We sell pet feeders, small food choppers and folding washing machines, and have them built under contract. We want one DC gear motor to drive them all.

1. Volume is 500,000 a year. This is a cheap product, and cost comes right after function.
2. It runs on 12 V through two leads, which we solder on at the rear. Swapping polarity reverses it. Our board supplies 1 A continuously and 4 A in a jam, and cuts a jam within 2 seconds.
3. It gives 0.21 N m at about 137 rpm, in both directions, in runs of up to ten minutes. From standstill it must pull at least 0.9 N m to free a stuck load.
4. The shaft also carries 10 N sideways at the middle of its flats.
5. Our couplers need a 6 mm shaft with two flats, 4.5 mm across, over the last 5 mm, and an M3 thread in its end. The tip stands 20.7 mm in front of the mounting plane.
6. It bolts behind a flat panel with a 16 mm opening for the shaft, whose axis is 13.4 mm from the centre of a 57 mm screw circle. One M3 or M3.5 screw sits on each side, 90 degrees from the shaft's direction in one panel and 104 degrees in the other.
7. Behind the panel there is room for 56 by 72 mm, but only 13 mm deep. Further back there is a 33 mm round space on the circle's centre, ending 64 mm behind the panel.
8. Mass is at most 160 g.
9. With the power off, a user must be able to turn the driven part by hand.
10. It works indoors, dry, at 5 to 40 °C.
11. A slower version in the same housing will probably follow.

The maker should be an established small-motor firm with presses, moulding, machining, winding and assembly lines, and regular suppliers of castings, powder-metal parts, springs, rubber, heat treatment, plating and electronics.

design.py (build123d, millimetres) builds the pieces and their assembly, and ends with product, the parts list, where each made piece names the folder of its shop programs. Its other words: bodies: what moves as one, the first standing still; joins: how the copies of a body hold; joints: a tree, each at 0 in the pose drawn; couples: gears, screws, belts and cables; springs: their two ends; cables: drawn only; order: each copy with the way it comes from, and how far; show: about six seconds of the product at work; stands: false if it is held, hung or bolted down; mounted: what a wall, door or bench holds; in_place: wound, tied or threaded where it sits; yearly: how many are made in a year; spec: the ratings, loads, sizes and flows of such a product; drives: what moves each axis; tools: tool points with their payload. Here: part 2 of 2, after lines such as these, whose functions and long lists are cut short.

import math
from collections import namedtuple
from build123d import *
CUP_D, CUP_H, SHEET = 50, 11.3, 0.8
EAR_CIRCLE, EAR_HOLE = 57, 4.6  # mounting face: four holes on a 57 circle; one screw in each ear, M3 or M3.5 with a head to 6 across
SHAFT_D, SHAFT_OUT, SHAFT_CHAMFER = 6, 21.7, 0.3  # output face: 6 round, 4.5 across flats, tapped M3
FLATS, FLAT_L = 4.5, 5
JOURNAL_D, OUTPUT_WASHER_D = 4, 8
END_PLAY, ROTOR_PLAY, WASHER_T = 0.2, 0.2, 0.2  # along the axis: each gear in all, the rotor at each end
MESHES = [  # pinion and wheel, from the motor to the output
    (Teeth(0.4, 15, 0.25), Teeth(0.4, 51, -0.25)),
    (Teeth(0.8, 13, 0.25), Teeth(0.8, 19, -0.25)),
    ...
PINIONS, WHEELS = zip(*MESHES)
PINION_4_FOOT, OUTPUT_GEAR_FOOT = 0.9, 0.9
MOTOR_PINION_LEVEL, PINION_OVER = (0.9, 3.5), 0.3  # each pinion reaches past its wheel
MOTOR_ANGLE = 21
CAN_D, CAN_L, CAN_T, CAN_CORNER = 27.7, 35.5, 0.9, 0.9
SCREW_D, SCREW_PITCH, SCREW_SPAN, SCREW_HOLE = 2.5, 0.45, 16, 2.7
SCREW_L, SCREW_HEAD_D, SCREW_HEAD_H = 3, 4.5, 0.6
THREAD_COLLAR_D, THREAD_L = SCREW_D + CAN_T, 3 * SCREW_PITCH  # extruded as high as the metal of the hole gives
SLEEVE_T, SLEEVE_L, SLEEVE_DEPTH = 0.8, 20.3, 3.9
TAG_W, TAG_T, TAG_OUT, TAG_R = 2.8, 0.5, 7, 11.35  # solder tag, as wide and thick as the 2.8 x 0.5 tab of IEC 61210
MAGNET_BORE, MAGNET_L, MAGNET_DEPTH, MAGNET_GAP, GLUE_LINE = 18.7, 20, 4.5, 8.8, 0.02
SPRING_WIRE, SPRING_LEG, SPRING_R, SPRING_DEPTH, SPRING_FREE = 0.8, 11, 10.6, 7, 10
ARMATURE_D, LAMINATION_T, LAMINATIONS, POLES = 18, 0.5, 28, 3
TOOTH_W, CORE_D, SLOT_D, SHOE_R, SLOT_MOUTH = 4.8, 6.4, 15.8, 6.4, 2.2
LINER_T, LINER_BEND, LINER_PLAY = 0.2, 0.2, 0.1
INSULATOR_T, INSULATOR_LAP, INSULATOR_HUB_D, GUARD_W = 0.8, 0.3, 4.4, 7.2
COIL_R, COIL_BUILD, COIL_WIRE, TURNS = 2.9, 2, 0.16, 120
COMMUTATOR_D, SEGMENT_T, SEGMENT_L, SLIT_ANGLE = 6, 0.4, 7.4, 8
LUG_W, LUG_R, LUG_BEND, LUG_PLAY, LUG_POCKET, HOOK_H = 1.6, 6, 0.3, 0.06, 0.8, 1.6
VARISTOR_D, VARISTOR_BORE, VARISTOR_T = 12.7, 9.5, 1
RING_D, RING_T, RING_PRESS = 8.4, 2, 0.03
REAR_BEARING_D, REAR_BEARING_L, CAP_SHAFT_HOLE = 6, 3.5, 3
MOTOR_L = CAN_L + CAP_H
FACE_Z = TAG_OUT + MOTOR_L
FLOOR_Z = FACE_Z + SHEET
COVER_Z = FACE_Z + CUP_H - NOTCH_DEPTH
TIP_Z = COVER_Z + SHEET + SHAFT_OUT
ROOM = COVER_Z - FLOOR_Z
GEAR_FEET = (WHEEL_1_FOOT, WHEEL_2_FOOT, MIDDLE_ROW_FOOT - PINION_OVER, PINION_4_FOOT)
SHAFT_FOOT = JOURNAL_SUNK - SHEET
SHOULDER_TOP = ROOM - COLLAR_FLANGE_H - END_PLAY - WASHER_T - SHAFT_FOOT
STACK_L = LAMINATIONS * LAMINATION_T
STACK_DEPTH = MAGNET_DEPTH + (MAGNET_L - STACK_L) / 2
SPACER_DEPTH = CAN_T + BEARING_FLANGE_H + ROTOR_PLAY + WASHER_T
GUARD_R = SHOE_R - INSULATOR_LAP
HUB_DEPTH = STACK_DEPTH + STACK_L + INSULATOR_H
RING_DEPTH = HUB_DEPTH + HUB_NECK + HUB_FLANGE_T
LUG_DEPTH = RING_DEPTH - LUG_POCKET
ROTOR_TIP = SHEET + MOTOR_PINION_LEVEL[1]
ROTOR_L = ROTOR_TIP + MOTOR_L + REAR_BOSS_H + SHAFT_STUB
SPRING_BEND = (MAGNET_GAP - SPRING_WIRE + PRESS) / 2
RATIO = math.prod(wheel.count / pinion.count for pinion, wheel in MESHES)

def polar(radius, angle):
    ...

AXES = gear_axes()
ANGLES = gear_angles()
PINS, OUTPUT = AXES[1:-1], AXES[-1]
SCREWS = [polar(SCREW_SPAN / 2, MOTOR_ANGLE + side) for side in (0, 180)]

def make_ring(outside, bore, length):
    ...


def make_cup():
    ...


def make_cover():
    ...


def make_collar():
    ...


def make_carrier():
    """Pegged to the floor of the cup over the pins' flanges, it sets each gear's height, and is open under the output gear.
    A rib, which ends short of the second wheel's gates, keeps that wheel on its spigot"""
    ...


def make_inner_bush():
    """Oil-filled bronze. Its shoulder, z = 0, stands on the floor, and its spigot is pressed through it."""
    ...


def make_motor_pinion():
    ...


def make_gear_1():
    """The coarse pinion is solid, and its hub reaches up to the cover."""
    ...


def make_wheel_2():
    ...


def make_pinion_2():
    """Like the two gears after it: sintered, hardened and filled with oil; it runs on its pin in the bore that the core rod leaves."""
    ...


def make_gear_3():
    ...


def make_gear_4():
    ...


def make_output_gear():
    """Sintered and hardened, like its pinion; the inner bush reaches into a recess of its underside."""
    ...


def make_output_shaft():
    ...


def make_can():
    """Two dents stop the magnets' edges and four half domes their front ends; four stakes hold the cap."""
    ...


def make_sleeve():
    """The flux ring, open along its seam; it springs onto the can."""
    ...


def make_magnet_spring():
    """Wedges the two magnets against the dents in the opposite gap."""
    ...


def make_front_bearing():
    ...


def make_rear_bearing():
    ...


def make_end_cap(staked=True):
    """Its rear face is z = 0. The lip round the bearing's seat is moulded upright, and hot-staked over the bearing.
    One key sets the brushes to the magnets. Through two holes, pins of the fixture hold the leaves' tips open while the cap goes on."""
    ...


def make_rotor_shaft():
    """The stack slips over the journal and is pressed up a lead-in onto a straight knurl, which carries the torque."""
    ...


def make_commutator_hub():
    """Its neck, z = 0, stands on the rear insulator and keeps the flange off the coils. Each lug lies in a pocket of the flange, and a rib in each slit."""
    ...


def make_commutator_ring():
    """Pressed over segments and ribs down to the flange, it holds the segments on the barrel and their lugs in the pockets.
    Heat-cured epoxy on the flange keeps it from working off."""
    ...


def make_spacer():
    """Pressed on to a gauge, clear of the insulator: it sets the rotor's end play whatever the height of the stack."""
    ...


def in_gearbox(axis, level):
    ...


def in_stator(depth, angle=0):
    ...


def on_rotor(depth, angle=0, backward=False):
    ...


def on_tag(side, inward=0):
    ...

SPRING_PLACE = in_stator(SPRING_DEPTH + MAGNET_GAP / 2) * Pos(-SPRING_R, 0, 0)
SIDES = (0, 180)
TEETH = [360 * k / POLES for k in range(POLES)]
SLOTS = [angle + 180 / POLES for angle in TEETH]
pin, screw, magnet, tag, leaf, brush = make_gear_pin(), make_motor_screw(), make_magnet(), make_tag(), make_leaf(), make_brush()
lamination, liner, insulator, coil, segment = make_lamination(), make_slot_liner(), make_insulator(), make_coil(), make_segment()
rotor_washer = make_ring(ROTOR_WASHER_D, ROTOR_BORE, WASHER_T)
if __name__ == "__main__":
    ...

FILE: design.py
    assembly = Compound(children=[
        Location((0, 0, FACE_Z)) * make_cup(),  # Cup-1
        Location((0, 0, COVER_Z)) * make_cover(),  # Cover-1
        Location((OUTPUT.X, OUTPUT.Y, COVER_Z)) * make_collar(),  # Collar-1
        Location((0, 0, FLOOR_Z)) * make_carrier(),  # Carrier-1
        *[Location((at.X, at.Y, FLOOR_Z)) * pin for at in PINS],  # Gear pin
        Location((OUTPUT.X, OUTPUT.Y, FLOOR_Z)) * make_inner_bush(),  # Inner bush-1
        *[Location((at.X, at.Y, FLOOR_Z)) * screw for at in SCREWS],  # Motor screw
        in_gearbox(0, MOTOR_PINION_LEVEL[1]) * Rot(180, 0, 0) * make_motor_pinion(),  # Motor pinion-1
        in_gearbox(1, GEAR_FEET[0]) * make_gear_1(),  # First gear-1
        in_gearbox(2, GEAR_FEET[1]) * make_wheel_2(),  # Second wheel-1
        in_gearbox(2, GEAR_FEET[1]) * make_pinion_2(),  # Second pinion-1
        in_gearbox(3, GEAR_FEET[2]) * make_gear_3(),  # Third gear-1
        in_gearbox(4, GEAR_FEET[3]) * make_gear_4(),  # Fourth gear-1
        in_gearbox(5, OUTPUT_GEAR_FOOT) * make_output_gear(),  # Output gear-1
        in_gearbox(5, SHAFT_FOOT) * make_output_shaft(),  # Output shaft-1
        in_gearbox(5, SHAFT_FOOT + SHOULDER_TOP) * make_ring(OUTPUT_WASHER_D, SHAFT_D + 0.1, WASHER_T),  # Output washer-1
        in_stator(0) * make_can(),  # Can-1
        in_stator(SLEEVE_DEPTH) * make_sleeve(),  # Sleeve-1
        *[in_stator(MAGNET_DEPTH, side) * magnet for side in SIDES],  # Stator magnet
        SPRING_PLACE * make_magnet_spring(),  # Magnet spring-1
        in_stator(CAN_T) * make_front_bearing(),  # Front bearing-1
        in_stator(CAN_L + REAR_BEARING_L) * make_rear_bearing(),  # Rear bearing-1
        in_stator(MOTOR_L) * make_end_cap(),  # End cap-1
        *[on_tag(side) * tag for side in SIDES],  # Terminal tag
        *[on_tag(side, TAG_T) * leaf for side in SIDES],  # Brush leaf
        *[on_tag(side, TAG_R) * brush for side in SIDES],  # Carbon brush
        on_rotor(ROTOR_L - ROTOR_TIP) * make_rotor_shaft(),  # Rotor shaft-1
        *[on_rotor(STACK_DEPTH + (k + 1) * LAMINATION_T) * lamination for k in range(LAMINATIONS)],  # Rotor lamination
        *[on_rotor(STACK_DEPTH + STACK_L, angle) * liner for angle in SLOTS],  # Slot liner
        on_rotor(STACK_DEPTH) * insulator,  # Insulator-1
        on_rotor(STACK_DEPTH + STACK_L, backward=True) * insulator,  # Insulator-2
        *[on_rotor(STACK_DEPTH + STACK_L / 2, angle) * coil for angle in TEETH],  # Rotor coil
        on_rotor(HUB_DEPTH, backward=True) * make_commutator_hub(),  # Commutator hub-1
        *[on_rotor(LUG_DEPTH, angle, backward=True) * segment for angle in SLOTS],  # Commutator segment
        on_rotor(LUG_DEPTH + HOOK_H + VARISTOR_T) * make_ring(VARISTOR_D, VARISTOR_BORE, VARISTOR_T),  # Varistor-1
        on_rotor(RING_DEPTH + RING_T) * make_commutator_ring(),  # Commutator ring-1
        on_rotor(SPACER_DEPTH, backward=True) * make_spacer(),  # Spacer-1
        *[on_rotor(depth) * rotor_washer for depth in (SPACER_DEPTH, CAN_L - ROTOR_PLAY)],  # Rotor washer
    ])


# ---------------------------------------------------------------- The product
def copies(name, count):
    return [f"{name}-{k + 1}" for k in range(count)]


def made(name, material, finish, **more):
    return {name: {"folder": name.lower().replace(" ", "_"), "material": material, "finish": finish, **more}}


def put(names, way, travel):
    return {"put": [names] if isinstance(names, str) else names, "from": list(way), "travel": travel}


def coil_end(tooth, side):
    """The wire from one flank of a coil, round the edge of the lug in the slot beside it, into the throat of its hook."""
    def spot(at, depth):
        return list((at + (0, 0, FACE_Z - depth)).rotate(Axis.Z, ANGLES[0] + tooth))

    throat, across = polar(LUG_R - SEGMENT_T - LUG_BEND, side * 180 / POLES), polar(1, side * (180 / POLES + 90))
    start = Vector((COIL_R + GUARD_R) / 2, side * (TOOTH_W / 2 + COIL_BUILD - 0.3))
    inward, laid = list(across.rotate(Axis.Z, ANGLES[0] + tooth)), LUG_DEPTH + SEGMENT_T + COIL_WIRE / 2
    return {"d": COIL_WIRE, "finish": "copper", "through": [
        ["rotor", spot(start, HUB_DEPTH - 1.2), [0, 0, -1]], ["rotor", spot(throat - across * (LUG_W / 2 + 0.6), LUG_DEPTH - 0.1), [0, 0, -1]],
        ["rotor", spot(throat - across * LUG_W / 2, laid), inward], ["rotor", spot(throat, laid), inward]]}


UP, DOWN = (0, 0, 1), (0, 0, -1)
STACK, COILS, SEGMENTS = copies("Rotor lamination", LAMINATIONS), copies("Rotor coil", POLES), copies("Commutator segment", POLES)
GEAR_PINS, LINERS = copies("Gear pin", len(PINS)), copies("Slot liner", POLES)
TRAIN = ["rotor", "first gear", "second gear", "third gear", "fourth gear", "output"]
IN_MESH = [("Motor pinion-1", "First gear-1"), ("First gear-1", "Second wheel-1"), ("Second pinion-1", "Third gear-1"),
           ("Third gear-1", "Fourth gear-1"), ("Fourth gear-1", "Output gear-1")]
AXIS_LEVELS = [-STACK_DEPTH - STACK_L / 2, *[SHEET + (foot + ROOM) / 2 for foot in GEAR_FEET], CUP_H]
SPRING_TIPS = [list((SPRING_PLACE * Pos(0, way * SPRING_BEND, -SPRING_LEG)).position) for way in (-1, 1)]
TIP = [OUTPUT.X, OUTPUT.Y, TIP_Z - FLAT_L / 2]
# The motor, in volts, amperes, ohms, webers, metres, N m and radians a second; each mesh passes 90 percent
VOLTS, IDLE_AMPS, BRUSH_OHMS, TOOTH_FLUX, MOTOR_RATED, EFFICIENCY = 12, 0.12, 0.5, 116e-6, 0.007, 0.9 ** len(MESHES)
WIRE_L = TURNS * (2 * (TOOTH_W + 2 * INSULATOR_LAP + STACK_L + 2 * INSULATOR_T) + math.pi * COIL_BUILD) / 1000
WIRE_AREA = math.pi * COIL_WIRE**2 / 4
OHMS = 2 / 3 * 0.0175 * WIRE_L / WIRE_AREA + BRUSH_OHMS
TORQUE_PER_AMP = POLES / math.pi * TURNS * TOOTH_FLUX
RATED_AMPS = MOTOR_RATED / TORQUE_PER_AMP + IDLE_AMPS
MOTOR_SPEED = (VOLTS - RATED_AMPS * OHMS) / TORQUE_PER_AMP
MOTOR_STALL = (VOLTS / OHMS - IDLE_AMPS) * TORQUE_PER_AMP
RATED, STALL = (round(torque * RATIO * EFFICIENCY, 2) for torque in (MOTOR_RATED, MOTOR_STALL))

product = {
    "name": "JS50 DC gear motor",
    "yearly": 500000,
    "pieces": {
        **made("Cup", "steel DC01", "zinc steel", set=True),
        **made("Cover", "galvanised steel DX51D", "zinc steel"),
        **made("Collar", "sintered steel", "steel"),
        **made("Carrier", "PA6-GF30", "black plastic"),
        **made("Gear pin", "bearing steel 100Cr6", "steel"),
        **made("Inner bush", "sintered bronze", "bronze"),
        **made("Motor pinion", "brass C360", "brass"),
        **made("First gear", "acetal (POM)", "white plastic"),
        **made("Second wheel", "PA6-GF30", "#e6e3d8 plastic"),
        **made("Second pinion", "sintered steel", "steel"),
        **made("Third gear", "sintered steel", "steel"),
        **made("Fourth gear", "sintered steel", "steel"),
        **made("Output gear", "sintered steel", "steel"),
        **made("Output shaft", "free-cutting steel 11SMnPb30", "steel"),
        **made("Can", "steel DC01", "zinc steel", set=True,
               threads=[{"male": False, "d": SCREW_D, "pitch": SCREW_PITCH, "from": [x, 0, 0], "to": [x, 0, -THREAD_L]} for x in (SCREW_SPAN / 2, -SCREW_SPAN / 2)]),
        **made("Sleeve", "galvanised steel DX51D", "zinc steel", flexible=True),
        **made("Magnet spring", "spring steel", "steel", flexible=True),
        **made("Front bearing", "sintered bronze", "bronze"),
        **made("Rear bearing", "sintered bronze", "bronze"),
        **made("End cap", "PA6", "white plastic", set=True),
        **made("Terminal tag", "brass C260", "brass", set=True),
        **made("Brush leaf", "phosphor bronze", "bronze", flexible=True),
        **made("Rotor shaft", "stainless steel 420", "stainless steel"),
        **made("Rotor lamination", "electrical steel M400-50A", "steel"),
        **made("Insulator", "PA6", "#c8281e plastic"),
        **made("Commutator hub", "PPS-GF40", "#b8a070 plastic"),
        **made("Commutator segment", "copper", "copper"),
        **made("Commutator ring", "PPS-GF40", "#b8a070 plastic"),
        **made("Spacer", "brass C360", "brass"),
        "Motor screw": {"bought": "cross-recess ultra-low head screw M2.5x3 with locking patch", "material": "steel", "finish": "zinc steel", "grams": 0.2,
                        "threads": [{"male": True, "d": SCREW_D, "pitch": SCREW_PITCH, "from": [0, 0, 0], "to": [0, 0, -SCREW_L]}]},
        "Output washer": {"bought": "nylon thrust washer 6.1 x 8 x 0.2", "material": "PA6", "finish": "black plastic", "grams": 0.01},
        "Rotor washer": {"bought": "nylon thrust washer 2.3 x 4.5 x 0.2", "material": "PA6", "finish": "black plastic", "grams": 0.003},
        "Stator magnet": {"bought": "ferrite arc magnet Y30 for a 385 motor, 25.9 x 18.7 x 20", "material": "ferrite", "finish": "#303032 plastic", "grams": 8.9},
        "Carbon brush": {"bought": "copper-graphite motor brush 2.4 x 3 x 4.7", "material": "graphite", "finish": "#3a302c plastic", "grams": 0.1},
        # Only the wire is bought: the maker winds it on the rotor with a flyer
        "Rotor coil": {"bought": f"enamelled copper wire {COIL_WIRE}, {TURNS} turns, motor winding {VOLTS} V", "material": "copper", "finish": "copper",
                       "grams": round(8.9 * WIRE_L * WIRE_AREA, 2)},
        # The film comes in a strip of this width, which the inserter cuts off and creases
        "Slot liner": {"bought": f"polyester slot insulation film {LINER_T} x {STACK_L - LINER_PLAY:g}", "material": "PET", "finish": "white plastic", "grams": 0.08},
        "Varistor": {"bought": "ring varistor 12.7 x 9.5 x 1, three electrodes, 24 V", "material": "ceramic", "finish": "#4a3038 plastic", "grams": 0.27},
    },
    "bodies": {  # the three thrust washers float between their faces, and are listed with their shafts
        "frame": ["Cup-1"],
        "rotor": ["Rotor shaft-1", *STACK, *LINERS, *copies("Insulator", 2), *COILS, "Commutator hub-1", *SEGMENTS, "Varistor-1", "Commutator ring-1", "Spacer-1",
                  *copies("Rotor washer", 2), "Motor pinion-1"],
        "first gear": ["First gear-1"],
        "second gear": ["Second wheel-1", "Second pinion-1"],
        "third gear": ["Third gear-1"],
        "fourth gear": ["Fourth gear-1"],
        "output": ["Output shaft-1", "Output gear-1", "Output washer-1"],
    },
    "joins": [
        ["Cup-1", "Cover-1", "stake"], ["Collar-1", "Cover-1", "press"], ["Inner bush-1", "Cup-1", "press"],
        *[[name, "Cup-1", "press"] for name in (*GEAR_PINS, "Carrier-1")],
        ["Second pinion-1", "Second wheel-1", "press"], ["Output gear-1", "Output shaft-1", "press"],
        ["Front bearing-1", "Can-1", "press"], ["Sleeve-1", "Can-1", "clamp"], ["Can-1", "End cap-1", "stake"], ["End cap-1", "Rear bearing-1", "stake"],
        *[join for k in (1, 2) for join in (
            [f"Stator magnet-{k}", "Can-1", "glue"], [f"Terminal tag-{k}", "End cap-1", "stake"],
            [f"Terminal tag-{k}", f"Brush leaf-{k}", "stake"], [f"Carbon brush-{k}", f"Brush leaf-{k}", "press"])],
        *[[name, "Rotor shaft-1", "press"] for name in (*STACK, *copies("Insulator", 2), "Commutator hub-1", "Spacer-1", "Motor pinion-1")],
        *[[upper, lower, "press"] for upper, lower in zip(STACK, STACK[1:])],
        *[[name, "Insulator-1", "tie"] for name in COILS],
        ["Commutator ring-1", "Commutator hub-1", "glue"], *[[name, "Varistor-1", "solder"] for name in SEGMENTS],
    ],
    "joints": [{"name": name, "type": "hinge", "on": "frame", "moves": name, "at": [at.X, at.Y, FACE_Z + level], "axis": [0, 0, 1]}
               for name, at, level in reversed(list(zip(TRAIN, AXES, AXIS_LEVELS)))],
    "couples": [{"follows": TRAIN[k], "drive": TRAIN[k + 1], "ratio": -WHEELS[k].count / PINIONS[k].count, "between": list(IN_MESH[k])}
                for k in reversed(range(len(MESHES)))],
    "springs": [{"copy": "Magnet spring-1", "from": ["frame", SPRING_TIPS[0]], "to": ["frame", SPRING_TIPS[1]]}],
    "drives": [{"joint": "output", "by": ["Stator magnet-1", "Rotor coil-1"], "rated": RATED, "peak": STALL, "speed": round(math.degrees(MOTOR_SPEED) / RATIO), "brake": False}],
    "tools": [{"on": "Output shaft-1", "at": TIP, "payload_kg": 1}],  # what the shaft may carry besides its torque
    # One rail: 12 V from the host's H-bridge, soldered to the two tags; 0.65 A rated, 3.1 A stalled. The host cuts it to stop, and in a jam.
    # Tag, leaf, brush, segment, the three coils in delta, and back by the other brush. No brake, encoder, sensor or fan.
    "cables": [coil_end(tooth, side) for tooth in TEETH for side in (1, -1)],
    # Between these steps the armature is soldered, skimmed and balanced, the magnets are magnetised and the gears greased
    "order": [
        # The stamping die locks the laminations together as it blanks them.
        {"group": "stack", "steps": [{"put": [STACK[-1]]}, *[put(name, UP, 1) for name in reversed(STACK[:-1])]]},
        {"group": "commutator", "steps": [
            {"put": ["Commutator hub-1"]},
            *[put(name, polar(1, ANGLES[0] + angle), 6) for name, angle in zip(SEGMENTS, SLOTS)],
            put("Commutator ring-1", DOWN, 12)]},
        {"group": "armature", "steps": [
            {"put": ["Rotor shaft-1"]},
            put("@stack", UP, 30), put("Insulator-1", UP, 18), put(LINERS, DOWN, 36), put("Insulator-2", DOWN, 26), put("@commutator", DOWN, 22),
            *[{"put": [name], "in_place": "wound"} for name in COILS],
            put("Varistor-1", DOWN, 18), put("Spacer-1", UP, 12), put("Rotor washer-1", UP, 10), put("Rotor washer-2", DOWN, 10)]},
        *[{"group": f"brush set {k}", "steps": [
            {"put": [f"Brush leaf-{k}"]},
            put(f"Carbon brush-{k}", polar(1, MOTOR_ANGLE + side + 90), 4), put(f"Terminal tag-{k}", polar(1, MOTOR_ANGLE + side), 4)]}
          for k, side in enumerate(SIDES, 1)],
        # The cap stands on a fixture whose two pins reach through it. The leaves are laid behind them, with the brushes clear of the commutator, until the cap is on the can.
        {"group": "cap", "steps": [{"put": ["End cap-1"]}, put("Rear bearing-1", UP, 10), put("@brush set 1", UP, 16), put("@brush set 2", UP, 16)]},
        {"group": "motor", "steps": [
            {"put": ["Can-1"]},
            put("Front bearing-1", DOWN, 40), put(copies("Stator magnet", 2), DOWN, 34), put("Magnet spring-1", DOWN, 32),
            put("@armature", DOWN, 42), put("@cap", DOWN, 16), put("Sleeve-1", UP, 32), put("Motor pinion-1", UP, 5)]},
        {"group": "second gear", "steps": [{"put": ["Second wheel-1"]}, put("Second pinion-1", UP, 5)]},
        {"group": "output", "steps": [{"put": ["Output shaft-1"]}, put("Output gear-1", DOWN, 8), put("Output washer-1", UP, 28)]},
        {"group": "lid", "steps": [{"put": ["Cover-1"]}, put("Collar-1", DOWN, 8)]},
        {"put": ["Cup-1"]},
        put("Inner bush-1", UP, 14), *[put(name, UP, 14) for name in GEAR_PINS], put("Carrier-1", UP, 14),
        put("@motor", DOWN, 8), put(copies("Motor screw", 2), UP, 16),
        put("First gear-1", UP, 12), put("@second gear", UP, 12), put("@output", UP, 12),
        put("Fourth gear-1", UP, 12), put("Third gear-1", UP, 12), put("@lid", UP, 28),
    ],
    "show": [{"move": {"output": 720}, "seconds": 3, "steady": True}, {"move": {"output": 0}, "seconds": 3, "steady": True}],
    "stands": False,
    "mounted": ["Cup-1"],
    "spec": {
        "grams": 135,
        "size": [None, None, TIP_Z],
        "volts": VOLTS,
        "watts": round(VOLTS * RATED_AMPS, 1),
        "mates": [["Output shaft-1", "M3"], ["Cup-1", f"PCD {EAR_CIRCLE}"]],
        "loads": [{"joint": "output", "newton_metres": RATED}, {"on": "Output shaft-1", "newtons": 10, "way": [1, 0, 0], "at": TIP}],
    },
}
